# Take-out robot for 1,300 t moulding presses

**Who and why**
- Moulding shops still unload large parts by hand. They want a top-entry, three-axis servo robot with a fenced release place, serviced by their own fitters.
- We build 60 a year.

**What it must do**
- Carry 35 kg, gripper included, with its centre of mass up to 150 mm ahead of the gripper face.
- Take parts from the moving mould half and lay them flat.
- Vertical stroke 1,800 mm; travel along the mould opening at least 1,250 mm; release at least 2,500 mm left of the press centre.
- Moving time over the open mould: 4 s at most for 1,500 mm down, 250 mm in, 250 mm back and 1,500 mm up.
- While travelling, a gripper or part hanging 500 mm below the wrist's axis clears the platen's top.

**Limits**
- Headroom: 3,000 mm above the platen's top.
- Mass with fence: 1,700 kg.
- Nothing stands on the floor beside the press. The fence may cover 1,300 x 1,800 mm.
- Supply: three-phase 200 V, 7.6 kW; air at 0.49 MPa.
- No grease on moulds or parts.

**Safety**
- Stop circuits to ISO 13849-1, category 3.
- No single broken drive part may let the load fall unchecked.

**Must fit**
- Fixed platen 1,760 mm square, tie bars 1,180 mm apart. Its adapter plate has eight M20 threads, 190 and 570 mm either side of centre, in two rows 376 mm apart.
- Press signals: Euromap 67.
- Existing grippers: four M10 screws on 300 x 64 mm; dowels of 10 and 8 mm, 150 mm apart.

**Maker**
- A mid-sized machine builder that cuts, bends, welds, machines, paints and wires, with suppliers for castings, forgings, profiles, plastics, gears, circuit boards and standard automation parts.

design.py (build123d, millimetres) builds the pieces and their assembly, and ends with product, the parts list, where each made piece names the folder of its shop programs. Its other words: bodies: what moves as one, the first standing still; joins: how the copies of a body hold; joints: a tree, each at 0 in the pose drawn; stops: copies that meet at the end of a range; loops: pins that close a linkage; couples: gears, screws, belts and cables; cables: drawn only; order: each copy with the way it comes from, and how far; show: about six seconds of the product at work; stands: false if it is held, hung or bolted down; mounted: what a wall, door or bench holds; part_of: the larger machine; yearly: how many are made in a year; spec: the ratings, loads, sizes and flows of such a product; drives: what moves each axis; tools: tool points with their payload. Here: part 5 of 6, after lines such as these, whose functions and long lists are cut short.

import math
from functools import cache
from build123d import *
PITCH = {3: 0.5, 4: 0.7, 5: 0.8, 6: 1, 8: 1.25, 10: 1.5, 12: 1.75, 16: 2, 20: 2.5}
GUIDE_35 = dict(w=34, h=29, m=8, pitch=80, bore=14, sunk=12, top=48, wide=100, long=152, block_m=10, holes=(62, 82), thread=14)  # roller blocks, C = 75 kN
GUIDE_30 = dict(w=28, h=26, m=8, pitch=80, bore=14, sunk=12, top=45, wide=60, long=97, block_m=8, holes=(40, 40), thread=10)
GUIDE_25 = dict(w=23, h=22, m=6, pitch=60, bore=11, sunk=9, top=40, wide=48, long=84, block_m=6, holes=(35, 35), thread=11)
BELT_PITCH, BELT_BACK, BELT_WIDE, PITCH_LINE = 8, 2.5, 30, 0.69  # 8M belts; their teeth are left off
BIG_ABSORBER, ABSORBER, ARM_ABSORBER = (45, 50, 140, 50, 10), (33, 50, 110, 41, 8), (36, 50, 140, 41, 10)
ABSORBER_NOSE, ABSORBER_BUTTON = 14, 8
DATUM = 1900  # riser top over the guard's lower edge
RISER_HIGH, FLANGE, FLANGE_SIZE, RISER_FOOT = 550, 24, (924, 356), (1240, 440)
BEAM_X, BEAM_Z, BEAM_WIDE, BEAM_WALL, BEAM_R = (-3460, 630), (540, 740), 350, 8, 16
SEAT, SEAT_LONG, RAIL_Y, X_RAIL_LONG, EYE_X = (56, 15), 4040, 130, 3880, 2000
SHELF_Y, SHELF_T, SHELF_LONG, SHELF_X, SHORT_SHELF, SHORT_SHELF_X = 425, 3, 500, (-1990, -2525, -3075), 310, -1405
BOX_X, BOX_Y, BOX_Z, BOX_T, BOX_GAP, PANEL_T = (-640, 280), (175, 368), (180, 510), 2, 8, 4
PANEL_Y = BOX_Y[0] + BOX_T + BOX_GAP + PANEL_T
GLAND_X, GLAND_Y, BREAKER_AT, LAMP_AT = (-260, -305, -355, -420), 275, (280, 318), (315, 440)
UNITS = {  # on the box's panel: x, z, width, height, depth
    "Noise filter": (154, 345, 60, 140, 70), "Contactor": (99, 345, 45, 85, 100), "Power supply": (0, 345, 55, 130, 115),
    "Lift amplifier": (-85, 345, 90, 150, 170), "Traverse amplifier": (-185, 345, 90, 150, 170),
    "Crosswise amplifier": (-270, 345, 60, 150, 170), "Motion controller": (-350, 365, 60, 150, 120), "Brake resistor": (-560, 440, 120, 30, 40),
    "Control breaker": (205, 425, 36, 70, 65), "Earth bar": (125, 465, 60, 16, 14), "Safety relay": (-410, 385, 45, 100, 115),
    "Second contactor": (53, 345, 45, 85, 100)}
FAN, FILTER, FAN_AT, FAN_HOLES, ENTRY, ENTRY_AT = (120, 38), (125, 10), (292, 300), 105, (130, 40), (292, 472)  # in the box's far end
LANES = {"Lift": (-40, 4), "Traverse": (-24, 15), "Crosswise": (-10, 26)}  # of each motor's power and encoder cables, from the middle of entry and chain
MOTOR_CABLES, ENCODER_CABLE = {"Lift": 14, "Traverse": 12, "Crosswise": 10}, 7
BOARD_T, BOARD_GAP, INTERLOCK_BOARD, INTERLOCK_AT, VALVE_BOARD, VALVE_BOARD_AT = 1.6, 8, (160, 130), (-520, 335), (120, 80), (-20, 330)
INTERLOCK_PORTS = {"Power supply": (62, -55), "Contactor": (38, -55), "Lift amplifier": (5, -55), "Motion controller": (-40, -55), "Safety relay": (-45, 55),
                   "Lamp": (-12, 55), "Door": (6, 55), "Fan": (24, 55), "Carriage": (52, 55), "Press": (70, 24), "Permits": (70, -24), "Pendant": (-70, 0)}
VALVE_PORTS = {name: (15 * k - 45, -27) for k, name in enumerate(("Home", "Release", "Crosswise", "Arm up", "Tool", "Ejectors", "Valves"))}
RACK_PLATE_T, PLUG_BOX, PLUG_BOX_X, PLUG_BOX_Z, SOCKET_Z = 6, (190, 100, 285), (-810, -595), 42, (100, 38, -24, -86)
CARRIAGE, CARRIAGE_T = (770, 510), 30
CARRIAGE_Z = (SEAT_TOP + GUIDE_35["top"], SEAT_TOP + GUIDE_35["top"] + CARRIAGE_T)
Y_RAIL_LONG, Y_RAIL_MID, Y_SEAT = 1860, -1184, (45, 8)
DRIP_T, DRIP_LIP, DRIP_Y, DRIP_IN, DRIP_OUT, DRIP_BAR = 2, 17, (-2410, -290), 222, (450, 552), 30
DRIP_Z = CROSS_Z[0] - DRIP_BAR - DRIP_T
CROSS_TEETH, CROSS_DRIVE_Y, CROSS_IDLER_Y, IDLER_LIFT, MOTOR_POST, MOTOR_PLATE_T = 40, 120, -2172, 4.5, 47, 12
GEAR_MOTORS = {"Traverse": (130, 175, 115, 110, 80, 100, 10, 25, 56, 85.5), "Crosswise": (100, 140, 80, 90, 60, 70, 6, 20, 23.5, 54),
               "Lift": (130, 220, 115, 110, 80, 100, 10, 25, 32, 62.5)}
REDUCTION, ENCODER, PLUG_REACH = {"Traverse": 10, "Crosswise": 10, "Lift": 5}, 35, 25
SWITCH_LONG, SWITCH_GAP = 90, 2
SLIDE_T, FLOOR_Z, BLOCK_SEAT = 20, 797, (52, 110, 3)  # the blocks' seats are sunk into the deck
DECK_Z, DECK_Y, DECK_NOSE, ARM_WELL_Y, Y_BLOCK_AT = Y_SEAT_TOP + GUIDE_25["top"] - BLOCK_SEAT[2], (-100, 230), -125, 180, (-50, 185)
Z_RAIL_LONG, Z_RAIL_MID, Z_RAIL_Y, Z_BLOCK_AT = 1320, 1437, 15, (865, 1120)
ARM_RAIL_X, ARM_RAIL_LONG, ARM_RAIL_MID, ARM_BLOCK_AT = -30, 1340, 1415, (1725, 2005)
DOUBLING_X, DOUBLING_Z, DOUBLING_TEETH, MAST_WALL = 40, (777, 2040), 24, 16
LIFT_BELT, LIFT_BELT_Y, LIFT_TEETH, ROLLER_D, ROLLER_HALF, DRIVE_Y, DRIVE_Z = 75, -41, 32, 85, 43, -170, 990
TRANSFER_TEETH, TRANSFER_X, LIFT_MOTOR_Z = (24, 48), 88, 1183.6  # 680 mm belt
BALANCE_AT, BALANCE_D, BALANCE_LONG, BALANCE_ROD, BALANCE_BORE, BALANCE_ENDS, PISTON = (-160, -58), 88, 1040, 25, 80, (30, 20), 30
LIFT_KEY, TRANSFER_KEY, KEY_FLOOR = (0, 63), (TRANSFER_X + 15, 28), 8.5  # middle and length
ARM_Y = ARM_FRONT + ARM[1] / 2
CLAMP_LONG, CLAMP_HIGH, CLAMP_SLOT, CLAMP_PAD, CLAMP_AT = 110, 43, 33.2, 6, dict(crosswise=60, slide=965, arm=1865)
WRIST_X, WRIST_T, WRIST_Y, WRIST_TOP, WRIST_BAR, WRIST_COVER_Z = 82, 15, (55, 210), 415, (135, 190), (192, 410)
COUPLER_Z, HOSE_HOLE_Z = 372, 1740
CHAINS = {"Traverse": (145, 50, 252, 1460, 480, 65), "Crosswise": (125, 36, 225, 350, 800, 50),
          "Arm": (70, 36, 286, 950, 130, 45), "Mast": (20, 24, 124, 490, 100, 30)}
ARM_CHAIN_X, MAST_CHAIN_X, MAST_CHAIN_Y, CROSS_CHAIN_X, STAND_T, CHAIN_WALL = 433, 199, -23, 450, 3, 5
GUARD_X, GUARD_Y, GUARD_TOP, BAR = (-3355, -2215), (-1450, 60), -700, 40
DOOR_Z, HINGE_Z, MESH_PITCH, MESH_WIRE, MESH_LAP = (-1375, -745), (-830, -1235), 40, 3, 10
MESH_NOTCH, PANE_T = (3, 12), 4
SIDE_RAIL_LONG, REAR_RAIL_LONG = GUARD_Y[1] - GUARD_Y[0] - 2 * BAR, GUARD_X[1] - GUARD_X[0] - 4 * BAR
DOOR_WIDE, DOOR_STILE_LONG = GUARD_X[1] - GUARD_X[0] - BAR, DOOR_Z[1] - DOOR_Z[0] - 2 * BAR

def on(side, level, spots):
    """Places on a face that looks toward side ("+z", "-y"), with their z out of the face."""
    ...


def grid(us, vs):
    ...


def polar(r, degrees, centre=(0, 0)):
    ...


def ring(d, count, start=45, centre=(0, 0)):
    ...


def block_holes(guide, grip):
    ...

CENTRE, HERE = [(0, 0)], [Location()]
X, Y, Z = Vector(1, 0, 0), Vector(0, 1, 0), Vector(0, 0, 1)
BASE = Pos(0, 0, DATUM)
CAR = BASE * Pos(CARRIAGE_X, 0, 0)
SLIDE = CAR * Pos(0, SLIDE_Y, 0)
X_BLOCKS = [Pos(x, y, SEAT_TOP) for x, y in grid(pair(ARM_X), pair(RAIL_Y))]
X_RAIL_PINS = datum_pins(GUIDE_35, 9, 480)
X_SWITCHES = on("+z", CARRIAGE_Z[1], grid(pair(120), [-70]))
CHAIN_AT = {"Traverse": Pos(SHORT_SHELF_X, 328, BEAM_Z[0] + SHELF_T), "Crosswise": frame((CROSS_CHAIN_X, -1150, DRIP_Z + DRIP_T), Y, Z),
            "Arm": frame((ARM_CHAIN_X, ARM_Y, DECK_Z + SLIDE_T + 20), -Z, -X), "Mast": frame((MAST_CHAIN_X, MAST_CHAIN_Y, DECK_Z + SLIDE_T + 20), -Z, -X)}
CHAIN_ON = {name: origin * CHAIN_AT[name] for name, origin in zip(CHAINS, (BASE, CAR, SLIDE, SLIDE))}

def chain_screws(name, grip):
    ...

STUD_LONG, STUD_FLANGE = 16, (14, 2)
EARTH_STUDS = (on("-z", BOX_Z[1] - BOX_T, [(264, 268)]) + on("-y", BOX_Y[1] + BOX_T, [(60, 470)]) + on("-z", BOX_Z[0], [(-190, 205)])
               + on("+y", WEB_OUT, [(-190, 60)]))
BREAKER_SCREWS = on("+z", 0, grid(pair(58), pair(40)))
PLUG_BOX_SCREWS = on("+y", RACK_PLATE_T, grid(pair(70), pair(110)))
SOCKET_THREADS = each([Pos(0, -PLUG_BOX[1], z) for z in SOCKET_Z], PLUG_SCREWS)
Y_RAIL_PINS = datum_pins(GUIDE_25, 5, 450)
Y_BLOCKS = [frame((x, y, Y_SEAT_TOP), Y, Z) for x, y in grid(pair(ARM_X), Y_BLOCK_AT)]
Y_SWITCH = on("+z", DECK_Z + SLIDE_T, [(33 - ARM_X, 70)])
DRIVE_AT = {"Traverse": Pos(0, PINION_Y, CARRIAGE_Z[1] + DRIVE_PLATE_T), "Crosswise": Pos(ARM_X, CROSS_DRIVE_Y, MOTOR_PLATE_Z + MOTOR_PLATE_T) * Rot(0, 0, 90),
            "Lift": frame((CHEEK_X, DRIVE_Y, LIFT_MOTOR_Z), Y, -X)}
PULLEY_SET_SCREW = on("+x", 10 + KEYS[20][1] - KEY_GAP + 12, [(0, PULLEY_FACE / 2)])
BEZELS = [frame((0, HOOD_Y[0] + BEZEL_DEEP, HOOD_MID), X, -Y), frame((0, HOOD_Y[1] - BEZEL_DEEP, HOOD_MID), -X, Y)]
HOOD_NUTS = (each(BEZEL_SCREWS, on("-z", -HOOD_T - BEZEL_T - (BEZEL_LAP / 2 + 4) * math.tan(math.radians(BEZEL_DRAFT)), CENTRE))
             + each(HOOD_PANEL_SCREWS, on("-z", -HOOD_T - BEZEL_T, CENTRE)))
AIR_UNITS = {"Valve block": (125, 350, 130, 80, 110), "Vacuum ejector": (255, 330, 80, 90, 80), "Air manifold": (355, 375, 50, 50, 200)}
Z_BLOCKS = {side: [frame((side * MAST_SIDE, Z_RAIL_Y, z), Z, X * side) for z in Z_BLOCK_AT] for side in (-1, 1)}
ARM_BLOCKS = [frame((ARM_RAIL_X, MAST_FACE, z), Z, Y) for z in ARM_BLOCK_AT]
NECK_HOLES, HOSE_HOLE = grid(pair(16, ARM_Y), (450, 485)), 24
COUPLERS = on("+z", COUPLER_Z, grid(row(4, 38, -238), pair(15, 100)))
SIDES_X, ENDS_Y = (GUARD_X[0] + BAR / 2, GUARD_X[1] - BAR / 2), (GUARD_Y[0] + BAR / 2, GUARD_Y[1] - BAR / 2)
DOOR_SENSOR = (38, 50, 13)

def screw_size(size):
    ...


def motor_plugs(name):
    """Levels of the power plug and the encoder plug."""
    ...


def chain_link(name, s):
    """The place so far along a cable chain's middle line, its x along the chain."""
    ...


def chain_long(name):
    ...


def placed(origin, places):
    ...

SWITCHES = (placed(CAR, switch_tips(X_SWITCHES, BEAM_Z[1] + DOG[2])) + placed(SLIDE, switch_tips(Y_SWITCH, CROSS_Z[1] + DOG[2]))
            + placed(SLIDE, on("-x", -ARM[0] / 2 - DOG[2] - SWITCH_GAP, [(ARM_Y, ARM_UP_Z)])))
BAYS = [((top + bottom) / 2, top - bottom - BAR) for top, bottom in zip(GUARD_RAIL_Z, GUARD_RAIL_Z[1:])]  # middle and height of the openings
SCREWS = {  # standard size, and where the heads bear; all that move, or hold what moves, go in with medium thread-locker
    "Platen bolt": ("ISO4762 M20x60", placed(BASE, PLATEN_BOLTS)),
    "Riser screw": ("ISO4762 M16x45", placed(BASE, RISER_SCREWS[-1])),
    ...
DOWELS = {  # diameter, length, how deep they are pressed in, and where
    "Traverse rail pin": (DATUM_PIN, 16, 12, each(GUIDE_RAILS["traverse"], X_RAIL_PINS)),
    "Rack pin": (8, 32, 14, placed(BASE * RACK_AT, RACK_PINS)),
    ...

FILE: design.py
# ================================================================ product
IVORY, BLUE, SLATE, YELLOW, BLACK = "#d9d7cc paint", "#7fa3d1 paint", "#66718a paint", "#e0b414 paint", "black paint"
STEEL, SHEET, C45, ALU, EXTRUDED = "mild steel S235", "steel DC01", "steel C45", "aluminium 6061-T6", "aluminium 6063-T6"

MADE = {
    (STEEL, IVORY): ["Riser foot", "Riser column", "Riser gusset", "Riser head", "Support foot", "Front web", "Rear web", "Support floor", "Diaphragm",
                     "Root wall", "Traverse beam", "Rail seat", "Rack seat", "Traverse stop", "Left cross beam", "Right cross beam", "Foot bar", "End plate",
                     "Crosswise seat", "Eye boss", "Crosswise stop", "Chain shelf", "Short shelf", "Motor post", "Motor plate", "Jack lug", "Drive plate",
                     "Mast foot", "Mast head"],
    (SHEET, IVORY): ["Box shell", "Box switch end", "Box cable end", "Box lid", "Beam cap", "Tip cap", "Hood", "Hood panel", "Apron", "Drive cover", "Wrist cover",
                     "Chain arm", "Chain stand", "Coupler bracket", "Switch bracket", "Roller guard"],
    (SHEET, "#dfdfdc paint"): ["Hatch", "Root hatch"],
    (SHEET, SLATE): ["Left drip plate", "Right drip plate", "Clamp cover"],
    (SHEET, BLUE): ["Valve cover", "Mast cap"],
    (SHEET, "zinc steel"): ["Box panel"],
    (STEEL, "zinc steel"): ["Dog", "End washer", "Idler spacer", "Lift spacer", "Transfer spacer", "Roller spacer", "Pivot spacer", "Clamp pad",
                            "Idler sleeve", "Roller sleeve", "Pivot sleeve", "Belt seat", "Axle nut", "Anchor clamp", "Tension plate", "Catch plate"],
    (SHEET, "steel"): ["Shim"],
    (STEEL, BLACK): ["Plug rack"],
    (STEEL, YELLOW): ["Hanger plate", "Strut", "Frame side", "Frame end", "Long brace", "Short brace"],
    (C45, "steel"): ["Rack"],
    (C45, "blackened steel"): ["Pinion", "Idler axle", "Mast axle", "Roller pin", "Pivot shaft"],
    ("alloy steel 42CrMo4", "blackened steel"): ["Lift shaft", "Anchor bar"],
    (ALU, IVORY): ["Carriage", "Tip tie", "Pad", "Slide floor", "Slide deck", "Left slide side", "Right slide side", "Left cheek", "Right cheek", "Arm flange",
                   "Neck flange", "Neck", "Wrist roof", "Left wrist side", "Right wrist side", "Wrist bar"],
    (ALU, "aluminium"): ["Box spacer", "Drip bar", "Hood post", "Roller", "Belt clamp", "Lift clamp", "Anchor sleeve"],
    (ALU, BLACK): ["Tray", "Crank", "Tool cheek", "Tool plate"],
    (EXTRUDED, IVORY): ["Mast", "Arm"],
    (EXTRUDED, "aluminium"): ["Front post", "Corner post", "Rear post", "Side top rail", "Side rail", "Rear top rail", "Rear rail", "Door rail", "Door stile"],
    ("PA12", BLUE): ["Left beam corner", "Right beam corner", "Left tip corner", "Right tip corner"],
    ("ABS", "#7fa3d1 plastic"): ["Hood end"],
    ("FR4", "green plastic"): ["Interlock board", "Valve board"],
}


def threads(places, m, depth, below=0, male=False, pitch=None):
    return [{"male": male, "d": m, "pitch": pitch or PITCH[m], "from": tuple((p * Pos(0, 0, -below)).position), "to": tuple((p * Pos(0, 0, -below - depth)).position)}
            for p in places]


def bought(name, material, finish, grams, tapped=()):
    return {"bought": name, "material": material, "finish": finish, "grams": round(grams), "threads": list(tapped)}


def guide_set(name, guide, length, kind, per_mm, grams):
    sold_as = f"profile rail guide {kind}, {length} long, 2 sealed blocks"
    return {f"{name} rail": bought(sold_as, "steel", "steel", per_mm * length),
            f"{name} block": bought(sold_as, "steel", "steel", grams, threads(block_holes(guide, 0), guide["block_m"], guide["thread"]))}


def gear_motor(name, motor, grams):
    *_, circle, m, _, _, reach = GEAR_MOTORS[name]
    sold_as = f"AC servo motor 200 V {motor}, 3000 rpm, 17-bit absolute encoder, with {REDUCTION[name]}:1 planetary reducer, keyed shaft {reach:g} long"
    return {f"{name} motor": bought(sold_as, "steel", "#24262a paint", grams[0]), f"{name} rotor": bought(sold_as, "steel", "steel", grams[1]),
            f"{name} reducer": bought(sold_as, "steel", "#24262a paint", grams[2], threads(on("-z", 0, ring(circle, 4)), m, 2 * m)),
            f"{name} output": bought(sold_as, "steel", "steel", grams[3], threads(on("-z", -reach, CENTRE), 8, 19))}


def belt(name, grams, cords="high-flex steel"):
    return bought(f"toothed belt 8M, polyurethane with {cords} cords, {name}", "TPU", "#d8cf9a plastic", grams)


def pulley(kind, teeth, material, grams, tapped=()):
    return bought(f"8M pulley, {teeth} teeth, {kind}", material, "blackened steel" if material == "steel" else material, grams, tapped)


def absorber_set(name, size, joules, grams):
    d, stroke, long, _, high = size
    return {name: bought(f"emergency-stop shock absorber M{d}x1.5, {stroke} stroke, {joules} J", "steel", "blackened steel", grams,
                         threads(HERE, d, long, -ABSORBER_NOSE, True, 1.5)),
            f"{name} nut": bought(f"lock nut M{d}x1.5", "steel", "blackened steel", grams / 25, threads(on("-z", 0, CENTRE), d, high, pitch=1.5))}


def stud(m, length, pitch=None):
    return threads(HERE, m, length, male=True, pitch=pitch)


LOCKED_THREADS = {"Carriage": threads(X_SWITCHES, 12, CARRIAGE_T, pitch=1), "Slide deck": threads(Y_SWITCH, 12, SLIDE_T, pitch=1),
                  "Wrist bar": threads(on("-z", WRIST_BAR[0], CENTRE), 10, 25)}
AMPLIFIER = "plugs on top and bottom, two STO inputs, forced-stop ramp, dynamic brake"
BOUGHT = {
    **guide_set("Traverse", GUIDE_35, X_RAIL_LONG, "35 with rollers, C = 75 kN", 6.3, 1900), **guide_set("Crosswise", GUIDE_25, Y_RAIL_LONG, "25", 3.2, 500),
    **guide_set("Lift", GUIDE_25, Z_RAIL_LONG, "25", 3.2, 500), **guide_set("Arm", GUIDE_30, ARM_RAIL_LONG, "30, preloaded", 4.5, 900),
    **gear_motor("Traverse", "2 kW", (5200, 1800, 4300, 1500)), **gear_motor("Crosswise", "1 kW", (2700, 900, 1700, 600)),
    **gear_motor("Lift", "3 kW, 24 V spring brake 24 N m", (8000, 2500, 4300, 1500)),
    **{f"{name} {part} ring": {"bought": f"BEARING {number}"} for name, number in (("Idler", 6004), ("Pivot", 6005)) for part in ("inner", "outer")},
    # Self-aligning, since the cheeks are bored before the slide is welded
    **{f"Lift {part} ring": bought("spherical roller bearing 22205, sealed, 25 x 52 x 18", "steel", "steel", grams) for part, grams in (("inner", 50), ("outer", 130))},
    **{name: {"bought": f"ISO2338 {d}x{length}"} for name, (d, length, *_) in DOWELS.items()},
    "Crosswise pulley": pulley("30 wide, flanged, bore 20 with keyway and set screw", CROSS_TEETH, "steel", 1750, threads(PULLEY_SET_SCREW, 6, 12)),
    "Idler": pulley("30 wide, flanged, bored for two 6004", CROSS_TEETH, "aluminium", 520),
    "Mast idler": pulley("30 wide, flanged, bored for two 6004", DOUBLING_TEETH, "aluminium", 110),
    "Small pulley": pulley("30 wide, flanged, bore 25 with keyway", TRANSFER_TEETH[0], "steel", 500),
    "Large pulley": pulley("30 wide, bore 25 with keyway", TRANSFER_TEETH[1], "steel", 2470),
    "Lift pulley": pulley("75 wide, bore 25 with keyway", LIFT_TEETH, "steel", 2510),
    **absorber_set("Big absorber", BIG_ABSORBER, 1360, 1400), **absorber_set("Absorber", ABSORBER, 620, 600),
    **absorber_set("Arm absorber", ARM_ABSORBER, 900, 900),
    **{name: {"bought": size, **({"hosted": True} if name == "Platen bolt" else {})} for name, (size, _) in SCREWS.items()},
    **{name: bought(f"parallel key DIN 6885 {form} 8x7x{size[1]}", "steel", "steel", 0.43 * size[1])
       for name, form, size in (("Lift key", "A", LIFT_KEY), ("Transfer key", "B", TRANSFER_KEY))},
    **{f"{name} chain": bought(f"cable chain {size[0]} x {size[1]}, {chain_long(name):.0f} long, with steel end brackets", "PA6", "black plastic",
                               size[0] * size[1] * chain_long(name) / 3000, threads(chain_screws(name, 0), 5, CHAIN_WALL)) for name, size in CHAINS.items()},
    "Riser nut": {"bought": "ISO4032 M16"}, "Rod nut": {"bought": "ISO4032 M20"}, "Stop nut": {"bought": "ISO4032 M10"}, "Switch nut": {"bought": "ISO4035 M12x1"},
    "Coupler nut": {"bought": "ISO4032 M10"}, "Hood nut": {"bought": "ISO4032 M4"}, "Crank pin": {"bought": "ISO2338 16x50"},
    "Jack nut": {"bought": "ISO4032 M8"}, "Motor jack nut": {"bought": "ISO4032 M6"}, "Earth nut": {"bought": "ISO4032 M6"}, "Fan nut": {"bought": "ISO4032 M4"},
    "Idler nut": bought("weld nut DIN 929 M10", "mild steel S235", "steel", 10, threads(on("-z", 0, CENTRE), 10, 8)),
    "Lid nut": bought("self-clinching nut M4", "steel", "zinc steel", 1, threads(on("+z", 2, CENTRE), 4, 3.9)),
    "Earth stud": bought("flanged earthing weld stud M6x16", "mild steel S235", "copper", 6, threads(HERE, 6, STUD_LONG - STUD_FLANGE[1], STUD_FLANGE[1], True)),
    # The crosswise and doubling belts are open lengths whose ends meet in a clamp; they are drawn closed
    "Crosswise belt": belt("30 wide, 4904 long", 950), "Doubling belt": belt("30 wide, 2718 long", 530),
    "Transfer belt": belt("high-torque, endless, 30 wide, 680 long", 100, "carbon"),
    "Lift belt": belt("75 wide, open", 650), "Lift belt bight": belt("75 wide, open", 200),  # one belt, drawn as its run and its bight
    "Buffer": bought("urethane buffer 25 x 25, M6 stud", "TPU", "black rubber", 22, stud(6, 9)),
    "Top buffer": bought("urethane buffer 30 x 55, M8 stud", "TPU", "black rubber", 60, stud(8, 12)),
    "Lifting eye": bought("eye bolt DIN 580 M20", "steel", "blackened steel", 440, stud(20, 30)),
    "Proximity switch": bought("inductive proximity switch M12x1, 24 V, 4 mm", "brass", "chrome", 45, threads(on("-z", 0, CENTRE), 12, SWITCH_LONG - 5, 1, True, 1)),
    "Balance cylinder": bought("air cylinder 80 x 960, front mounting", "aluminium", "aluminium", 4600,
                               threads(on("-z", 0, ring(66, 4)), 8, 18) + threads(on("+z", BALANCE_LONG, CENTRE), 20, BALANCE_ENDS[1], pitch=1.5)),
    "Balance rod": bought("air cylinder 80 x 960, front mounting", "steel", "chrome", 4500, threads(HERE, 20, 22, 20, True)),
    "Breather": bought("breather with silencer, M20x1.5", "PA6", "black plastic", 40, stud(20, 12, 1.5)),
    "Flip cylinder": bought("air cylinder 100 x 90, rear eye, cushioned, two reed switches", "aluminium", "aluminium", 2900),
    "Flip rod": bought("air cylinder 100 x 90, rear eye, cushioned, two reed switches", "steel", "chrome", 1200),
    "Throttle": bought("one-way air throttle for 6 mm hose, M10 bulkhead shank", "brass", "chrome", 70, stud(10, 20)),
    "Noise filter": bought("three-phase noise filter 250 V 30 A", "steel", "zinc steel", 1200),
    "Contactor": bought("contactor 3 x 32 A, 24 V coil with varistor, mirror contact", "PA6", "dark grey plastic", 550),
    "Safety relay": bought("safety relay 24 V, category 4, two channels, monitored manual reset, one instant and two 0.5 s off-delay contacts of 6 A", "PA6", "yellow plastic", 350),
    "Power supply": bought("power supply 200 V to 24 V 10 A", "aluminium", "aluminium", 1000),
    "Lift amplifier": bought("servo amplifier 200 V 3 kW, 18 A, 54 A peak, with fan, " + AMPLIFIER + ", brake output", "PC-ABS", "dark grey plastic", 2700),
    "Traverse amplifier": bought("servo amplifier 200 V 2 kW, 12 A, 36 A peak, with fan, " + AMPLIFIER, "PC-ABS", "dark grey plastic", 2300),
    "Crosswise amplifier": bought("servo amplifier 200 V 1 kW, 6 A, 18 A peak, " + AMPLIFIER, "PC-ABS", "dark grey plastic", 1400),
    "Motion controller": bought("three-axis motion controller 24 V 15 W", "PC-ABS", "grey plastic", 800),
    "Brake resistor": bought("braking resistor 20 ohm 200 W with thermal switch", "aluminium", "aluminium", 400),
    "Breaker": bought("circuit breaker 3 x 30 A, flush mounting", "PA6", "black plastic", 900, threads(BREAKER_SCREWS, 4, 6, BOX_T)),
    "Control breaker": bought("circuit breaker 2 x 6 A", "PA6", "grey plastic", 240),
    "Earth bar": bought("earth terminal bar, six ways", "brass", "brass", 80),
    "Fan": bought("fan 120 x 38, 24 V 5 W", "PA6", "black plastic", 300),
    "Fan filter": bought("filter grille for a 120 fan, with mat, IP54", "ABS", "grey plastic", 70),
    "Cable entry": bought("split cable entry strip with strain relief, 130 x 40", "rubber EPDM", "black rubber", 90),
    "Door switch": bought("coded magnetic safety switch, two channels, 24 V 0.4 A", "PA6", "red plastic", 60),
    "Door magnet": bought("coded magnet for the safety switch", "PA6", "red plastic", 40),
    "Board spacer": bought("spacer 6 x 3.2 x 8", "PA6", "white plastic", 1),
    "Cover spacer": bought("spacer 6 x 3.2 x 9", "PA6", "black plastic", 1),
    "Lamp": bought("pilot lamp 22 mm, 24 V LED", "PC", "white plastic", 25, stud(22, 20, 1.5)),
    "Lamp nut": bought("lock nut M22x1.5", "PA6", "black plastic", 3, threads(on("-z", 0, CENTRE), 22, 6, pitch=1.5)),
    "Gland": bought("cable gland M20x1.5", "PA6", "grey plastic", 12, stud(20, 10, 1.5)),
    "Gland nut": bought("lock nut M20x1.5", "PA6", "grey plastic", 3, threads(on("-z", 0, CENTRE), 20, 6, pitch=1.5)),
    "Plug box": bought("junction box with four 24-pole sockets", "steel", "#b9b8b0 paint", 3200, threads(PLUG_BOX_SCREWS, 6, 14, RACK_PLATE_T) + threads(SOCKET_THREADS, 5, 14, 6)),
    "Plug": bought("24-pole plug in a hood, screw locking", "aluminium", "grey paint", 350),
    "Regulator": bought("filter-regulator G1/2 with gauge, shut-off valve and pressure switch", "aluminium", "aluminium", 1300),
    "Valve block": bought("valve manifold, one closed-centre 5/3 and two 5/2 double-solenoid valves, 24 V 1.5 W, with throttles and pilot check valves",
                          "aluminium", "grey plastic", 1400),
    "Vacuum ejector": bought("two vacuum ejectors with check valves and vacuum switches, 24 V", "aluminium", "grey plastic", 600),
    "Air manifold": bought("air manifold G1/2 with a high-relief precision regulator for the balance cylinder", "aluminium", "aluminium", 1100),
    "Coupler": bought("air coupling, 4 mm bore, M10 shank with sealant", "brass", "chrome", 45, stud(10, 22)),
    "Hose bush": bought("push-in cable bush for a 24 mm hole", "PA6", "black plastic", 1),
    "Tool socket": bought("10-pole signal socket in a surface housing", "aluminium", "black paint", 150),
    "Tool knob": bought("plain knob 36, M8 stud", "PA6", "black plastic", 35, stud(8, 14)),
    **{name: bought(f"edged wire mesh panel 40 x 40 x 3, {wide + 2 * MESH_LAP} x {high + 2 * MESH_LAP:.0f}", "steel", "#55585c paint", wide * high / 360)
       for name, wide, high in (("Upper side mesh", SIDE_RAIL_LONG, BAYS[0][1]), ("Lower side mesh", SIDE_RAIL_LONG, BAYS[1][1]),
                                ("Upper rear mesh", REAR_RAIL_LONG, BAYS[0][1]), ("Lower rear mesh", REAR_RAIL_LONG, BAYS[1][1]),
                                ("Door mesh", DOOR_WIDE - 2 * BAR, DOOR_STILE_LONG))},
    **{name: bought(f"edged clear polycarbonate panel, {PANE_T} thick, {SIDE_RAIL_LONG + 2 * MESH_LAP} x {high + 2 * MESH_LAP:.0f}", "PC", "#d7e3e6 plastic",
                    SIDE_RAIL_LONG * high / 190) for name, high in (("Upper side pane", BAYS[0][1]), ("Lower side pane", BAYS[1][1]))},
    "Post leaf": bought("door hinge for 40 mm profile, with a stop at 100 degrees", "zinc", "black paint", 110),
    "Door leaf": bought("door hinge for 40 mm profile, with a stop at 100 degrees", "zinc", "black paint", 50),
    "Door catch": bought("sprung door catch for an 8 mm slot, M6 stud", "steel", "zinc steel", 12, stud(6, 26)),
}


def copies(name, *numbers):
    """Copies by their numbers; all of them for a screw or a dowel, the first for any other piece."""
    return [f"{name}-{k}" for k in numbers or range(1, len((SCREWS | DOWELS).get(name, [HERE])[-1]) + 1)]


def span(first, last):
    return range(first, last + 1)


BODIES = {"frame": []}


def member(body, names):
    BODIES.setdefault(body, []).extend(names)
    return names


def step(names, way, travel=150, **words):
    return [{"put": names, "from": tuple(way), "travel": travel, **words}]


def put(body, name, way=Z, *numbers, travel=150, **words):
    return step(member(body, copies(name, *numbers)), way, travel, **words)


def stack(body, way, *names, travel=150):
    """The first copy of each piece, one after another from the same side."""
    return [s for name in names for s in put(body, name, way, travel=travel)]


def screw_in(body, name, *numbers, **words):
    """One step for each way that the screws point."""
    size, places = SCREWS[name]
    ways = {}
    for k in numbers or span(1, len(places)):
        ways.setdefault(tuple(round(v, 3) + 0 for v in places[k - 1].z_axis.direction), []).append(k)
    return [s for way, ks in ways.items() for s in put(body, name, way, *ks, travel=screw_size(size)[2] + 2, **words)]


def aside(name, steps, way, travel=150):
    """Builds a group on the bench, then fits it."""
    return [{"group": name, "steps": steps}] + step([f"@{name}"], way, travel)


def round_about(body, names, *moves):
    return [{"put": member(body, names), "path": [tuple(move) for move in moves]}]


def wound(body, name):
    return [{"put": member(body, copies(name)), "in_place": "wound"}]


def bearing(name, k, inner, outer, way):
    return step(member(inner, copies(f"{name} inner ring", k)) + member(outer, copies(f"{name} outer ring", k)), way, 80)


def drive_unit(name, body, output, way, travel=150):
    parts = member(body, copies(f"{name} motor") + copies(f"{name} reducer")) + member(output, copies(f"{name} output"))
    return step(parts + member(f"{name.lower()} rotor", copies(f"{name} rotor")), way, travel) + screw_in(body, f"{name} drive screw")


def shaft_end(body, k, way):
    return put(body, "End washer", way, k, travel=10) + screw_in(body, "End screw", k)


def idler_set(k, body, on_body, way):
    """The first is the crosswise belt's; the others are on the mast."""
    (pulley_name, axle_name, screw_name), j = (("Idler", "Idler axle", "Axle screw"), 1) if k == 1 else (("Mast idler", "Mast axle", "Mast axle screw"), k - 1)
    wheel = (put(body, pulley_name, way, j) + bearing("Idler", 2 * k - 1, on_body, body, -way) + put(on_body, "Idler sleeve", way, k)
             + bearing("Idler", 2 * k, on_body, body, way) + put(on_body, axle_name, way, j) + put(on_body, "Idler spacer", -way, k))
    return aside(body, wheel, way) + screw_in(on_body, screw_name, j)


def absorber_on(body, name, k, way):
    """It goes through its stop from the side that it faces, with one nut on."""
    unit = put(body, name, way, k) + put(body, f"{name} nut", way, 2 * k - 1, travel=170)
    return aside(f"{name.lower()} {k}", unit, way) + put(body, f"{name} nut", -way, 2 * k, travel=110)


def roller_set(k, body):
    wheel = put(body, "Roller", X, k) + bearing("Idler", 2 * k + 5, "slide", body, -X) + put("slide", "Roller sleeve", X, k) + bearing("Idler", 2 * k + 6, "slide", body, X)
    return (aside(body, wheel, Y if k == 1 else Z, 60 if k == 1 else 200) + put("slide", "Roller spacer", -Y, 2 * k - 1, 2 * k, travel=200)
            + put("slide", "Roller pin", X, k, travel=160) + shaft_end("slide", k + 4, -X))


def guide(name, rail_body, block_body, k, blocks, way, along, between=()):
    """A rail with its blocks; these, and what runs between them, are pushed aside for the screws that they cover."""
    screws, places = f"{name} rail screw", SCREWS[f"{name} rail screw"][1]
    count = len(places) // (1 if name == "Arm" else 2)
    numbers = span((k - 1) * count + 1, k * count)
    covered = [j for j in numbers if any(abs((places[j - 1].position - BLOCKS[name][b - 1].position).dot(along)) < BLOCK_HALF[name] + 8 for b in blocks)]
    return (step(member(rail_body, copies(f"{name} rail", k)) + member(block_body, copies(f"{name} block", *blocks)), way, 60)
            + screw_in(rail_body, screws, *[j for j in numbers if j not in covered])
            + screw_in(rail_body, screws, *covered, aside={b: tuple(along * 11 * BLOCK_HALF[name]) for b in (*copies(f"{name} block", *blocks), *between)}))


def belt_grip(body, k, way):
    return put(body, "Clamp pad", way, k, travel=CLAMP_LONG + 10) + screw_in(body, "Clamp pad screw", 2 * k - 1, 2 * k)


def earthing(k, way):
    return put(F, "Earth stud", way, k, travel=20) + put(F, "Earth nut", way, k, travel=20)


def mesh_panel(posts, rails, meshes, screws, way):
    steps = [s for name, k in posts[:1] for s in put("frame", name, Z, k)]
    steps += step(member("frame", [c for name, *ks in rails for c in copies(name, *ks)]), way) + screw_in("frame", "Post screw", *screws[0])
    steps += step(member("frame", [c for name, k in meshes for c in copies(name, k)]), way, 1500)
    return steps + put("frame", posts[1][0], way, posts[1][1]) + screw_in("frame", "Post screw", *screws[1])


BLOCKS = {"Traverse": placed(CAR, X_BLOCKS), "Crosswise": placed(SLIDE, Y_BLOCKS), "Lift": placed(SLIDE, Z_BLOCKS[-1] + Z_BLOCKS[1]), "Arm": placed(SLIDE, ARM_BLOCKS)}
BLOCK_HALF = {name: {"Traverse": GUIDE_35, "Arm": GUIDE_30}.get(name, GUIDE_25)["long"] / 2 for name in BLOCKS}
F, C, S, M, A, T = "frame", "carriage", "slide", "mast", "arm", "tool mount"

RISER = (stack(F, Z, "Riser foot") + put(F, "Riser column", Z, 1, 3) + put(F, "Riser column", Z, 2, 4, travel=520) + put(F, "Riser gusset", Z, 1, 2, 3, 4, travel=520)
         + stack(F, Z, "Riser head") + screw_in(F, "Platen bolt"))
BEAM = (stack(F, Z, "Support foot", "Support floor", "Root wall") + put(F, "Front web", -Y) + put(F, "Diaphragm", Y, 1, 2, 3) + put(F, "Rear web", Y) + earthing(4, Y)
        + stack(F, Z, "Traverse beam", "Rack seat") + put(F, "Rail seat", Z, 1, 2) + put(F, "Traverse stop", Z, 1, 2))
TRAVERSE_AXIS = (aside("beam", BEAM, Z) + screw_in(F, "Riser screw") + screw_in(F, "Riser bolt") + put(F, "Riser nut", Z, 1, 2, 3, 4, travel=30)
                 + put(F, "Hatch", -Y, 1) + put(F, "Hatch", Y, 2) + put(F, "Root hatch", X) + screw_in(F, "Hatch screw")
                 + put(F, "Lifting eye", Z, 1, 2, 3, 4) + put(F, "Traverse rail pin", travel=20) + put(F, "Rack pin", travel=20)
                 + guide("Traverse", F, C, 1, (1, 3), Z, X) + guide("Traverse", F, C, 2, (2, 4), Z, X)
                 + put(F, "Rack") + screw_in(F, "Rack screw") + put(F, "Dog", Z, 1, 2) + screw_in(F, "Dog screw", 1, 2, 3, 4)
                 + absorber_on(F, "Big absorber", 1, X) + absorber_on(F, "Big absorber", 2, -X)
                 + put(F, "Chain shelf", Y, 1, 2, 3) + stack(F, Y, "Short shelf") + screw_in(F, "Shelf screw")
                 + stack(F, Z, "Traverse chain") + screw_in(F, "Chain screw", 1, 2, 3, 4))
TRAVERSE_DRIVE = stack(C, Z, "Drive plate") + drive_unit("Traverse", C, "pinion", Z) + put("pinion", "Pinion", -Z) + shaft_end("pinion", 1, -Z)
CARRIAGE_SET = (stack(C, Z, "Carriage") + put(C, "Foot pin", travel=30)
                + put(C, "Hood post", Z, 1, 2, 3, 4) + screw_in(C, "Hood post screw") + put(C, "Proximity switch", Z, 1, 2) + put(C, "Switch nut", Z, 1, 2)
                + stack(C, -Z, "Tray") + screw_in(C, "Tray screw") + stack(C, Z, *AIR_UNITS) + screw_in(C, "Air unit screw")
                + put(C, "Board spacer", Z, 5, 6, 7, 8) + stack(C, Z, "Valve board") + screw_in(C, "Board screw", 5, 6, 7, 8)
                + stack(C, Z, "Valve cover") + screw_in(C, "Valve cover screw") + stack(C, Z, "Apron") + screw_in(C, "Apron screw"))
LEFT_BEAM = (stack(C, Z, "Left cross beam", "Crosswise seat", "Eye boss") + put(C, "Foot bar", -X, 1) + put(C, "Foot bar", X, 2)
             + put(C, "End plate", -Y, 1) + put(C, "End plate", Y, 3) + put(C, "Crosswise stop", Z, 1, 2))
RIGHT_BEAM = (stack(C, Z, "Right cross beam") + round_about(C, copies("Idler nut"), -Z * 10, -Y * 280) + put(C, "Foot bar", -X, 3) + put(C, "Foot bar", X, 4)
              + put(C, "End plate", -Y, 2) + put(C, "End plate", Y, 4) + put(C, "Crosswise seat", Z, 2) + put(C, "Motor post", Z, 1, 2, 3, 4) + stack(C, Z, "Jack lug"))
CROSS_DRIVE = (stack(C, Z, "Motor plate") + drive_unit("Crosswise", C, "crosswise pulley", Z)
               + put("crosswise pulley", "Crosswise pulley", -Z) + screw_in("crosswise pulley", "Pulley set screw"))
CROSSWISE_AXIS = (aside("carriage", CARRIAGE_SET, Z) + screw_in(C, "Carriage screw") + aside("traverse drive", TRAVERSE_DRIVE, Z) + screw_in(C, "Drive plate screw")
                  + aside("left beam", LEFT_BEAM, Z) + aside("right beam", RIGHT_BEAM, Z)
                  + screw_in(C, "Foot screw") + stack(C, -Y, "Tip tie") + screw_in(C, "Tie screw") + put(C, "Crosswise rail pin", travel=20)
                  + guide("Crosswise", C, S, 1, (1, 2), Z, -Y) + guide("Crosswise", C, S, 2, (3, 4), Z, -Y)
                  + absorber_on(C, "Absorber", 1, Y) + absorber_on(C, "Absorber", 2, -Y) + put(C, "Dog", Z, 3, 4) + screw_in(C, "Dog screw", 5, 6, 7, 8)
                  + put(C, "Lifting eye", Z, 5) + put(C, "Drip bar", -Z, *span(1, 12)) + stack(C, -Z, "Left drip plate", "Right drip plate") + screw_in(C, "Drip plate screw")
                  + put(C, "Pad", -Z, 1, 2, 3, 4) + screw_in(C, "Pad screw") + stack(C, Z, "Crosswise chain") + screw_in(C, "Chain screw", 5, 6)
                  + aside("crosswise drive", CROSS_DRIVE, Z) + screw_in(C, "Motor plate screw")
                  + idler_set(1, "tip idler", C, Z) + wound(C, "Crosswise belt") + put(C, "Jack nut", -Y, travel=10) + screw_in(C, "Jack screw"))
LIFT_DRIVE = (roller_set(1, "lower roller") + roller_set(2, "upper roller") + put("lift shaft", "Lift pulley", -Y)
              + aside("lift shaft", put("lift shaft", "Lift shaft") + stack("lift shaft", Y, "Lift key"), X, 200)
              + put("lift shaft", "Lift spacer", -X, 1) + put("lift shaft", "Lift spacer", X, 2)
              + bearing("Lift", 1, "lift shaft", S, -X) + bearing("Lift", 2, "lift shaft", S, X) + shaft_end("lift shaft", 2, -X)
              + put("lift shaft", "Transfer spacer", X) + put("lift shaft", "Transfer key", Y, travel=20) + put("lift shaft", "Large pulley", X, travel=40)
              + shaft_end("lift shaft", 3, X) + stack(S, X, "Tension plate") + drive_unit("Lift", S, "small pulley", -X)
              + aside("transfer drive", put("small pulley", "Small pulley") + round_about(S, copies("Transfer belt"), Z * 40, X * 40), X) + shaft_end("small pulley", 4, X)
              + put(S, "Motor jack nut", Z, 1, 2, travel=10) + screw_in(S, "Motor jack screw"))
ARM_SET = (stack(A, Z, "Arm") + stack(A, -Z, "Arm flange") + put(A, "Dog", -X, 5) + screw_in(A, "Dog screw", 9, 10) + stack(A, X, "Chain arm") + screw_in(A, "Chain arm screw")
           + put(A, "Hose bush", X, 5, travel=10) + stack(A, -Y, "Catch plate") + screw_in(A, "Catch screw"))
MAST_SET = (stack(M, Z, "Mast") + guide("Lift", M, S, 1, (1, 2), -X, Z) + guide("Lift", M, S, 2, (3, 4), X, Z)
            + put(M, "Axle nut", -Z, 1) + idler_set(2, "lower idler", M, Y) + put(M, "Axle nut", Z, 2) + idler_set(3, "upper idler", M, Y) + wound(M, "Doubling belt")
            + put(S, "Anchor clamp", Y) + belt_grip(S, 3, Z) + put(A, "Belt clamp", Y, 2) + belt_grip(A, 2, -Z)
            + guide("Arm", M, A, 1, (1, 2), Y, -Z, ["Belt clamp-2", "Clamp pad-2", *copies("Clamp pad screw", 3, 4)])
            + stack(M, Z, "Mast head") + screw_in(M, "Mast head screw") + screw_in(M, "Tension screw")
            + aside("arm", ARM_SET, Y) + screw_in(A, "Arm screw") + screw_in(A, "Arm clamp screw"))
MAST_FOOT = stack(M, Z, "Mast foot") + absorber_on(M, "Arm absorber", 1, Z)
SLIDE_SET = (stack(S, Z, "Slide floor", "Left cheek", "Right cheek") + put(S, "Slide deck", Y, travel=300) + stack(S, Z, "Left slide side", "Right slide side", travel=360)
             + stack(S, -Y, "Roller guard") + screw_in(S, "Roller guard screw") + LIFT_DRIVE
             + put(S, "Buffer", Z, 1, 2, travel=12) + put(S, "Top buffer", -Z, travel=15) + put(S, "Proximity switch", Z, 3) + put(S, "Switch nut", Z, 3, travel=80)
             + aside("mast", MAST_SET, Z, 1000) + put(S, "Shim", -Z, 1, 3) + put(S, "Shim", Z, 2, 4) + screw_in(S, "Side screw") + screw_in(S, "Anchor clamp screw")
             + step(member(S, copies("Balance cylinder")) + member(M, copies("Balance rod")), Z, 400) + screw_in(S, "Balance screw") + stack(S, Z, "Breather", travel=15)
             + aside("mast foot", MAST_FOOT, -Z, 110) + screw_in(M, "Mast foot screw") + put(M, "Rod nut", -Z, travel=30)
             + put(M, "Belt seat", -Y, 1, 2, travel=30) + wound(M, "Lift belt") + wound(S, "Lift belt bight") + put(M, "Lift clamp", -Y, 1, 2, travel=30)
             + screw_in(M, "Belt seat screw") + screw_in(M, "Lift jack screw") + screw_in(M, "Lift clamp screw")
             + put(M, "Cover spacer", -Y, 1, 2, travel=30) + stack(M, -Y, "Clamp cover", travel=30) + screw_in(M, "Clamp cover screw")
             + stack(M, Z, "Mast cap") + screw_in(M, "Mast cap screw") + put(S, "Chain stand", Z, 1, 2) + stack(S, Z, "Switch bracket") + screw_in(S, "Stand screw")
             + put(S, "Switch nut", Z, 5, travel=30) + put(S, "Proximity switch", -X, 4, travel=40) + put(S, "Switch nut", -X, 4, travel=60)
             + stack(S, Z, "Arm chain", "Mast chain", travel=300) + screw_in(S, "Chain screw", 7, 8, 9, 10) + stack(S, -Y, "Drive cover") + screw_in(S, "Drive cover screw"))
FLIP_LINKAGE = (put(T, "Crank") + step(member("flip cylinder", copies("Flip cylinder")) + member("flip rod", copies("Flip rod")), Z) + put(T, "Crank pin", X)
                + put(A, "Anchor bar", X) + put(A, "Anchor sleeve", -X, 1) + put(A, "Anchor sleeve", X, 2))
WRIST = (stack(A, Z, "Wrist roof", "Neck", "Neck flange") + put(A, "Flange pin", travel=20) + put(A, "Wrist pin", -X, 1, 2, travel=20) + put(A, "Wrist pin", X, 3, 4, travel=20)
         + put(A, "Left wrist side", -X) + put(A, "Wrist bar", X, 1, 2) + put(A, "Stop nut", -Z, travel=10) + screw_in(A, "Flip stop")
         + aside("flip linkage", FLIP_LINKAGE, X, 200) + put(A, "Right wrist side", X) + screw_in(A, "Wrist screw") + screw_in(A, "Anchor screw")
         + put(T, "Pivot shaft", X, travel=250) + put(T, "Pivot sleeve", -X, 1) + put(T, "Pivot sleeve", X, 2)
         + bearing("Pivot", 1, T, A, -X) + bearing("Pivot", 2, T, A, X) + put(T, "Pivot spacer", -X, 1) + put(T, "Pivot spacer", X, 2)
         + put(T, "Tool cheek", -X, 1) + put(T, "Tool cheek", X, 2) + shaft_end(T, 7, -X) + shaft_end(T, 8, X)
         + aside("tool plate", stack(T, Z, "Tool plate") + put(T, "Coupler", Z, 9, 10, travel=30), -Z) + screw_in(T, "Tool plate screw") + put(T, "Tool knob", -X, 1) + put(T, "Tool knob", X, 2)
         + put(A, "Wrist cover", -Y, 1) + put(A, "Wrist cover", Y, 2) + screw_in(A, "Wrist cover screw") + stack(A, -X, "Coupler bracket", "Tool socket")
         + screw_in(A, "Coupler screw") + screw_in(A, "Socket screw") + put(A, "Coupler", Z, *span(1, 8), travel=30) + put(A, "Coupler nut", -Z, *span(1, 8), travel=30)
         + put(A, "Hose bush", -X, 1, 2, 3, 4, travel=10) + stack(A, X, "Throttle", travel=25))
ARM_AXES = (put(S, "Belt clamp", Z, 1) + belt_grip(S, 1, -Y) + aside("slide", SLIDE_SET, Z, 600) + screw_in(S, "Deck screw") + screw_in(S, "Crosswise clamp screw")
            + aside("wrist", WRIST, -Z) + screw_in(A, "Flange screw"))
BOX = (stack(F, Y, "Box shell") + stack(F, X, "Box switch end") + stack(F, -X, "Box cable end") + put(F, "Lid nut", -Z, 1, 2, 3, travel=15) + put(F, "Lid nut", Z, 4, 5, 6, travel=15)
       + earthing(1, -Z) + earthing(3, -Z) + put(F, "Gland", -Z, 1, 2, 3, 4) + put(F, "Gland nut", Z, 1, 2, 3, 4, travel=15) + put(F, "Gland", Z, 5) + put(F, "Gland nut", -Z, 5, travel=15)
       + stack(F, -X, "Cable entry"))
PLUG_RACK = stack(F, Y, "Plug rack") + put(F, "Plug box", -Y, 1, 2) + screw_in(F, "Plug box screw")
ELECTRICS = (aside("plug rack", PLUG_RACK, Y, 400) + screw_in(F, "Plug rack screw") + put(F, "Plug", -Y, 1, 2, 3, 4, travel=30) + screw_in(F, "Plug screw")
             + put(F, "Box spacer", Y, 1, 3, 5, 7) + aside("box", BOX, Y) + put(F, "Box spacer", Y, 2, 4, 6, 8, travel=200)
             + stack(F, Y, "Box panel", travel=200) + screw_in(F, "Box screw") + stack(F, X, "Lamp") + round_about(F, ["Lamp nut-1", "Breaker-1"], -X * 40, Y * 200)
             + screw_in(F, "Breaker screw") + stack(F, Y, *list(UNITS)[:-1], travel=200) + put(F, "Contactor", Y, 2, travel=200) + screw_in(F, "Unit screw")
             + put(F, "Board spacer", Y, 1, 2, 3, 4) + stack(F, Y, "Interlock board") + screw_in(F, "Board screw", 1, 2, 3, 4)
             + stack(F, Y, "Fan", travel=200) + stack(F, -X, "Fan filter") + screw_in(F, "Fan screw") + round_about(F, copies("Fan nut", 1, 2, 3, 4), X * 10, Y * 200)
             + aside("box lid", stack(F, Y, "Box lid") + earthing(2, -Y), Y) + stack(F, Y, "Regulator") + screw_in(F, "Lid screw") + screw_in(F, "Regulator screw"))
HOOD = (stack(C, Z, "Hood") + put(C, "Hood end", -Y, 1) + put(C, "Hood end", Y, 2) + screw_in(C, "Hood end screw")
        + put(C, "Hood panel", -Y, 1) + put(C, "Hood panel", Y, 2) + screw_in(C, "Hood panel screw")
        + [s for k, (end, place) in enumerate(grid(BEZELS, HOOD_NUTS), 1)
           for s in round_about(C, copies("Hood nut", k), (end * place).z_axis.direction * 70, end.z_axis.direction * -120, -Z * 350)])
COVERS = (aside("hood", HOOD, Z, 320) + screw_in(C, "Hood screw") + stack(C, -Y, "Left tip corner", "Right tip corner", "Tip cap", travel=250) + screw_in(C, "Tip cap screw")
          + [s for k, way in ((1, X), (2, -X)) for name in ("Left beam corner", "Right beam corner", "Beam cap") for s in put(F, name, way, k, travel=250)]
          + screw_in(F, "Beam cap screw"))
HANGER_FRAME = (put(F, "Frame side", Z, 1, 2) + put(F, "Frame end", Z, 1, 2) + put(F, "Strut", Z, 1, 2) + put(F, "Hanger plate", Z, 1, 2) + stack(F, -Y, "Long brace", "Short brace"))
SIDE_PANELS = [mesh_panel([("Front post", k), ("Corner post", k)], [("Side top rail", k), ("Side rail", 2 * k - 1, 2 * k)], [(f"Upper side {fill}", 1), (f"Lower side {fill}", 1)],
                          (span(3 * k - 2, 3 * k), span(3 * k + 4, 3 * k + 6)), Y) for k, fill in ((1, "pane"), (2, "mesh"))]
REAR_PANEL = mesh_panel([("Rear post", 1), ("Rear post", 2)], [("Rear top rail", 1), ("Rear rail", 1, 2)], [("Upper rear mesh", 1), ("Lower rear mesh", 1)],
                        (span(13, 15), span(16, 18)), X)
DOOR = (put("door", "Door rail", Z, 2) + put("door", "Door stile", Z, 1, 2) + put("door", "Door mesh", travel=600) + put("door", "Door rail", Z, 1) + screw_in("door", "Door screw")
        + step(member(F, copies("Post leaf", 1, 2)) + member("door", copies("Door leaf", 1, 2)), -X) + screw_in("door", "Door hinge screw"))
GUARD = (aside("hanger frame", HANGER_FRAME, -Z) + screw_in(F, "Hanger bolt") + aside("rear panel", REAR_PANEL, Y) + aside("left panel", SIDE_PANELS[0], -X)
         + aside("right panel", SIDE_PANELS[1], X) + screw_in(F, "Corner screw") + round_about(F, copies("Guard bolt"), Z * 72, -X * 100) + put(F, "Door catch", -Y) + aside("door", DOOR, -Y)
         + screw_in(F, "Post hinge screw") + stack(F, X, "Door switch") + screw_in(F, "Door switch screw", 1) + stack("door", X, "Door magnet") + screw_in("door", "Door switch screw", 2))
ORDER = RISER + TRAVERSE_AXIS + CROSSWISE_AXIS + ARM_AXES + ELECTRICS + COVERS + GUARD


def joined(kind, one, *others):
    return [[one, other, kind] for other in others]


JOINS = [
    *joined("weld", "Riser foot-1", *copies("Riser column", 1, 2, 3, 4), *copies("Riser gusset", 1, 2, 3, 4)),
    *joined("weld", "Riser head-1", *copies("Riser column", 1, 2, 3, 4), *copies("Riser gusset", 1, 2, 3, 4)),
    *joined("weld", "Riser column-4", "Riser gusset-1", "Riser gusset-2"), *joined("weld", "Riser column-1", "Riser gusset-3", "Riser gusset-4"),
    *[j for web in ("Front web-1", "Rear web-1") for j in joined("weld", web, "Support foot-1", "Support floor-1", "Root wall-1", "Traverse beam-1", *copies("Diaphragm", 1, 2, 3))],
    *joined("weld", "Support foot-1", "Support floor-1", "Root wall-1"),
    *joined("weld", "Traverse beam-1", "Support floor-1", "Root wall-1", "Rail seat-1", "Rail seat-2", "Rack seat-1", "Traverse stop-1", "Traverse stop-2"),
    *joined("weld", "Box shell-1", "Box switch end-1", "Box cable end-1", *copies("Earth stud", 1, 3)),
    *joined("press", "Box shell-1", *copies("Lid nut", *span(1, 6))),  # clinched: the sheet flows into a knurl and a groove that are not drawn
    ["Box lid-1", "Earth stud-2", "weld"], ["Rear web-1", "Earth stud-4", "weld"], ["Box cable end-1", "Cable entry-1", "press"],
    *joined("weld", "Left cross beam-1", "Foot bar-1", "Foot bar-2", "End plate-1", "End plate-3", "Crosswise seat-1", "Eye boss-1",
            "Crosswise stop-1", "Crosswise stop-2"),
    *joined("weld", "Right cross beam-1", "Foot bar-3", "Foot bar-4", "End plate-2", "End plate-4", "Crosswise seat-2", "Jack lug-1", "Idler nut-1",
            *copies("Motor post", 1, 2, 3, 4)),
    *[j for plate in ("Slide floor-1", "Slide deck-1") for j in joined("weld", plate, "Left slide side-1", "Right slide side-1", "Left cheek-1", "Right cheek-1")],
    *joined("weld", "Arm-1", "Arm flange-1"), *joined("weld", "Neck-1", "Neck flange-1", "Wrist roof-1"),
    *[j for k, brace_name in ((1, "Long brace-1"), (2, "Short brace-1"))
      for j in joined("weld", f"Frame side-{k}", "Frame end-1", "Frame end-2", f"Strut-{k}", brace_name) + joined("weld", f"Strut-{k}", f"Hanger plate-{k}", brace_name)],
    *[j for k, host in enumerate(("Idler-1", "Mast idler-1", "Mast idler-2", "Roller-1", "Roller-2"), 1)
      for j in joined("press", host, *copies("Idler outer ring", 2 * k - 1, 2 * k))],
    *[j for k in (1, 2) for seat, pin, count in (("Rail seat", "Traverse rail pin", len(X_RAIL_PINS)), ("Crosswise seat", "Crosswise rail pin", len(Y_RAIL_PINS)))
      for j in joined("press", f"{seat}-{k}", *copies(pin, *span((k - 1) * count + 1, k * count)))],
    *[j for host, pin in (("Rack seat-1", "Rack pin"), ("Carriage-1", "Foot pin"), ("Neck flange-1", "Flange pin"), ("Wrist roof-1", "Wrist pin"))
      for j in joined("press", host, *copies(pin))],
    ["Lift outer ring-1", "Left cheek-1", "press"], ["Lift outer ring-2", "Right cheek-1", "press"],
    ["Pivot outer ring-1", "Left wrist side-1", "press"], ["Pivot outer ring-2", "Right wrist side-1", "press"], ["Crank pin-1", "Crank-1", "press"],
    *joined("press", "Neck-1", *copies("Hose bush", 1, 2, 3, 4)), ["Arm-1", "Hose bush-5", "press"],
]


def joint(kind, name, on_body, moves, place, axis, limits=None, **words):
    return {"name": name, "type": kind, "on": on_body, "moves": moves, "at": tuple(place.position), "axis": tuple(axis), **({"range": limits} if limits else {}), **words}


def wheel(name, on_body, place, axis):
    return joint("hinge", name, on_body, name, place, axis)


def turns_per_mm(teeth):
    return 360 / (teeth * BELT_PITCH)


def reducer(name, output):
    return {"follows": f"{name.lower()} rotor", "drive": output, "ratio": REDUCTION[name], "between": [f"{name} rotor-1", f"{name} output-1"], "unit": True}


def servo(name, rated, speed, **words):
    return {"joint": name.lower(), "by": [f"{name} motor-1", f"{name} rotor-1"], "rated": rated, "peak": 3 * rated, "speed": speed, **words}

def cable(d, *legs, finish="black rubber"):
    """A leg is (body, origin, corners), with straight runs between bends of 3.5 d, or (chain, lane, the body at its moving end)."""
    through = []
    for first, second, third in legs:
        if first in CHAINS:
            _, thick, high, fixed, *_ = CHAINS[first]
            marks = [fixed + k * math.pi * (high - thick) / 4 for k in range(3)]
            for body, s in [(through[-1][0], s) for s in marks] + [(third, chain_long(first))]:
                place = CHAIN_ON[first] * chain_link(first, s) * Pos(0, second, 0)
                through.append([body, tuple(place.position), tuple(-place.x_axis.direction)])
            continue
        points = ([Vector(through[-1][1])] if through else []) + [(second * Pos(corner)).position for corner in third]
        ways = [(b - a).normalized() for a, b in zip(points, points[1:])]
        stops = [] if through else [(points[0], ways[0])]
        for corner, a, b in zip(points[1:], ways, ways[1:]):
            reach = 3.5 * d * math.tan(math.radians(a.get_angle(b)) / 2)
            stops += [(corner - a * reach, a), (corner + b * reach, b)] if reach > 1 else [(corner, a)]
        through += [[first, tuple(p), tuple(way)] for p, way in stops + [(points[-1], ways[-1])]]
    return {"d": d, "finish": finish, "through": through}


def wire(d, *corners, body=F, origin=BASE, **words):
    return cable(d, (body, origin, corners), **words)


def terminal(unit, side, y, dx=0):
    """On the top (1) or the bottom (-1) of a unit in the control box."""
    x, z, _, high, _ = UNITS[unit]
    return x + dx, y, z + side * high / 2


def jumper(d, one, other, z):
    return wire(d, one, (*one[:2], z), (*other[:2], z), other)


def port(name, y=PANEL_Y + BOARD_GAP + BOARD_T, z=None):
    """On a terminal of the interlock board, or in line with it."""
    across, up = INTERLOCK_PORTS[name]
    return INTERLOCK_AT[0] - across, y, z or INTERLOCK_AT[1] + up


def board_lead(d, name, y, *corners):
    return wire(d, port(name), port(name, y), *corners)


def to_carriage(start, lane, *corners):
    """From a unit's top or the board, out of the box's end, through the traverse chain and up through the tray."""
    y, z = CHAIN_AT["Traverse"].position.Y + lane, BEAM_Z[0] + SHELF_T + CHAINS["Traverse"][1] / 2
    rise = [(-190, y, z + CHAINS["Traverse"][2] - CHAINS["Traverse"][1]), (-190, y, corners[0][2])]
    return [(F, BASE, [*start, (-760, start[-1][1], start[-1][2]), (-1150, y, z), (SHORT_SHELF_X, y, z)]), ("Traverse", lane, C), (C, CAR, rise + list(corners))]


def from_amplifier(name, lane, dx):
    top = terminal(f"{name} amplifier", 1, ENTRY_AT[0] + lane, dx)
    return [top, (*top[:2], ENTRY_AT[1])]


def to_slide(x, *corners):
    """Beside the right crosswise beam, and through the crosswise chain."""
    z = DRIP_Z + DRIP_T + CHAINS["Crosswise"][1] / 2
    return [(C, CAR, [*corners, (x, 120, 885), (x, -500, 885), (x, -800, z), (x, CHAIN_AT["Crosswise"].position.Y, z)]), ("Crosswise", CROSS_CHAIN_X - x, S)]


def over_deck(x, y, z, *corners):
    return S, SLIDE, [(x, y, UNDER_DECK), (x, y, z), (corners[0][0], y, z), *corners]


def motor_cable(name, plug_number):
    level, lane, d = motor_plugs(name)[plug_number], LANES[name][plug_number], (MOTOR_CABLES[name], ENCODER_CABLE)[plug_number]
    x, y, z = (DRIVE_AT[name] * Pos(0, GEAR_MOTORS[name][0] / 2 + PLUG_REACH, level)).position
    start, rear = from_amplifier(name, lane, 20 * plug_number - 10), CHAIN_AT["Traverse"].position.Y + lane
    if name == "Traverse":
        return cable(d, *to_carriage(start, lane, (x, rear, z), (x, y, z)))
    if name == "Crosswise":
        return cable(d, *to_carriage(start, lane, (100, rear, z), (100, y, z), (x, y, z)))
    lane_x, side = (478, 466)[plug_number], (16, 11)[plug_number]
    *legs, (_, _, corners) = to_carriage(start, lane, (lane_x, rear, 945))
    return cable(d, *legs, *to_slide(lane_x, *corners), over_deck(lane_x, 240 - 16 * plug_number, z + 12, (-214 - 16 * plug_number, -60, z + 12), (x, y + side, z + 12)))


def arm_line(k, source, *corners):
    """From the valves through the crosswise and arm chains, and down inside the arm."""
    x, y, (dy, dz) = 409.5 + 6.5 * k, ARM_Y + 8 * (k - 3), polar(7.5 * (k < 6), 60 * k)
    fixed, moving = ARM_CHAIN_X - CHAINS["Arm"][1] / 2, ARM_CHAIN_X - CHAINS["Arm"][2] + CHAINS["Arm"][1] / 2
    high = 960 + 7 * k
    return cable(6, *to_slide(x, source, (*source[:2], high), (x, source[1], high)), (S, SLIDE, [(fixed, y, UNDER_DECK), (fixed, y, CHAIN_AT["Arm"].position.Z)]),
                 ("Arm", (CHAIN_AT["Arm"].y_axis.direction.Y) * (y - ARM_Y), A),
                 (A, SLIDE, [(moving, ARM_Y + dy, HOSE_HOLE_Z + dz), (corners[0][0], ARM_Y + dy, HOSE_HOLE_Z + dz), *corners]))


def to_coupler(k):
    (y, z), (x, far_y, _) = NECK_HOLES[k], COUPLERS[(4, 0, 7, 3)[k]].position
    return [(-12 + 8 * k, y, 600), (-12 + 8 * k, y, z), (-110, y, z), (x, far_y, z + 30), (x, far_y, COUPLER_Z + 40)]


def on_valve_board(spot, z=CARRIAGE_Z[0] + BOARD_GAP + BOARD_T):
    return VALVE_BOARD_AT[0] + spot[0], VALVE_BOARD_AT[1] + spot[1], z


def valve_lead(name, *corners):
    return [on_valve_board(VALVE_PORTS[name]), on_valve_board(VALVE_PORTS[name], corners[0][2]), *corners]


def stud_tip(k, off=0):
    return tuple((EARTH_STUDS[k] * Pos(0, 0, STUD_LONG + off)).position)


UNDER_DECK, PLATEN, GREY, EARTH = DECK_Z - CHAINS["Crosswise"][1] / 2, -RISER_HIGH, "grey plastic", "#8db11e plastic"
SENSOR_TOP = [p.position.Z - DATUM + SWITCH_LONG for p in SWITCHES]
DOWN_Y, BALANCE_PORT_Z = RISER_FOOT[1] / 2 + 20, FLOOR_Z + SLIDE_T + 25
DOOR_LEAD = (GUARD_X[1] + DOOR_SENSOR[2] / 2, ENDS_Y[0])
# Supply rails and what they feed
# 200 V three-phase and earth, 30 A, 4 x 4 mm2: gland, breaker, noise filter, two contactors in series, then the three amplifiers in a chain.
#   Lift amplifier, 54 A peak: lift motor, 4 x 4 mm2 with a brake pair; it also takes the braking resistor.
#   Traverse amplifier, 36 A peak: traverse motor, 4 x 2.5 mm2. Crosswise amplifier, 18 A peak: crosswise motor, 4 x 1.5 mm2.
#   Each amplifier gives 5 V, 0.2 A to its encoder on a shielded cable; one cable links them to the motion controller's bus and to the stop signals.
#   Earth: the supply's core to the bar; from there the box, its lid and the support. Carriage and slide have their motors' cores, the mast a wire.
# 200 V, 6 A, from the control breaker ahead of the contactors: the 24 V supply and the amplifiers' control circuits.
# 24 V, 10 A, from the power supply: 3.3 A, all but the motion controller's 0.6 A through the interlock board's 5 A fuse. It feeds the safety relay, the pendant,
#   the fan and the valve board. The controller reads the regulator's pressure switch.
#   Stop chain, category 3: the safety relay's two channels run through the press's stop, the press's gates (Euromap 67), the pendant's stop button and
#   the door switch. It closes only on the pendant's reset button, through the mirror contacts of both contactors.
#   A stop drops SAFE at once: the amplifiers ramp down (0.3 s at most), and the flip valve shuts both sides of its cylinder. After 0.5 s HELD_1 and HELD_2
#   drop, each with one contactor and one STO channel; the dynamic brakes then short the motors. Two more contacts of the stop button stop the press.
#   Lift brake, 1 A: from HELD_1 through a relay on the lift amplifier's brake output, so it opens only while the motor holds torque.
#   Permits to the press: area free, from the arm-up or the release switch, by wire and without software; close, in series with these and SAFE;
#   ejector back and forward. The controller reads mould open and both ejector positions.
#   Valve board: flip valve (on SAFE), two gripper valves that keep their position without power, and two ejectors; inputs for four proximity switches
#   (home, release, crosswise ends, and arm up on the arm itself), two vacuum switches, and, through the tool's socket, the flip cylinder's two reed
#   switches and two grip switches.
# Air, 0.49 MPa: regulator, manifold on the carriage, then valves (flip, grippers), ejectors (cups) and the balance cylinder (0.25 MPa, 1,130 N).
# Wires end on their terminals without lugs or ferrules, and a multi-core cable is one line to one of its terminals
CABLES = [
    wire(13, (GLAND_X[0], DOWN_Y, PLATEN), (GLAND_X[0], DOWN_Y, -60), (GLAND_X[0], GLAND_Y, 70), (GLAND_X[0], GLAND_Y, 222), (225, GLAND_Y, 222), (225, GLAND_Y, 268), finish=GREY),
    jumper(10, (240, 290, 368), terminal("Noise filter", 1, 240), 455),
    jumper(10, terminal("Noise filter", -1, 215, 10), terminal("Contactor", -1, 215, -10), 235),
    jumper(6, terminal("Noise filter", -1, 238, -15), terminal("Control breaker", -1, 210), 250),
    jumper(6, terminal("Control breaker", 1, 225), terminal("Power supply", 1, 245, 15), 490),
    jumper(5, terminal("Power supply", -1, 290), terminal("Lift amplifier", -1, 290, 25), 245),
    *[wire(4, (x, PANEL_Y + UNITS["Earth bar"][4], 465), *corners, finish=EARTH) for x, *corners in (
        (150, (150, 218, 465), (150, 218, 415)), (130, (130, 268, 465), stud_tip(0, 22), stud_tip(0)), (100, (100, 290, 465), stud_tip(1, 25), stud_tip(1)))],
    wire(4, stud_tip(2), (*stud_tip(2)[:2], stud_tip(3)[2]), stud_tip(3), finish=EARTH),
    jumper(10, terminal("Contactor", 1, 235, 15), terminal("Second contactor", 1, 235, -15), 430),
    jumper(4, terminal("Contactor", -1, 265), terminal("Second contactor", -1, 265), 275),
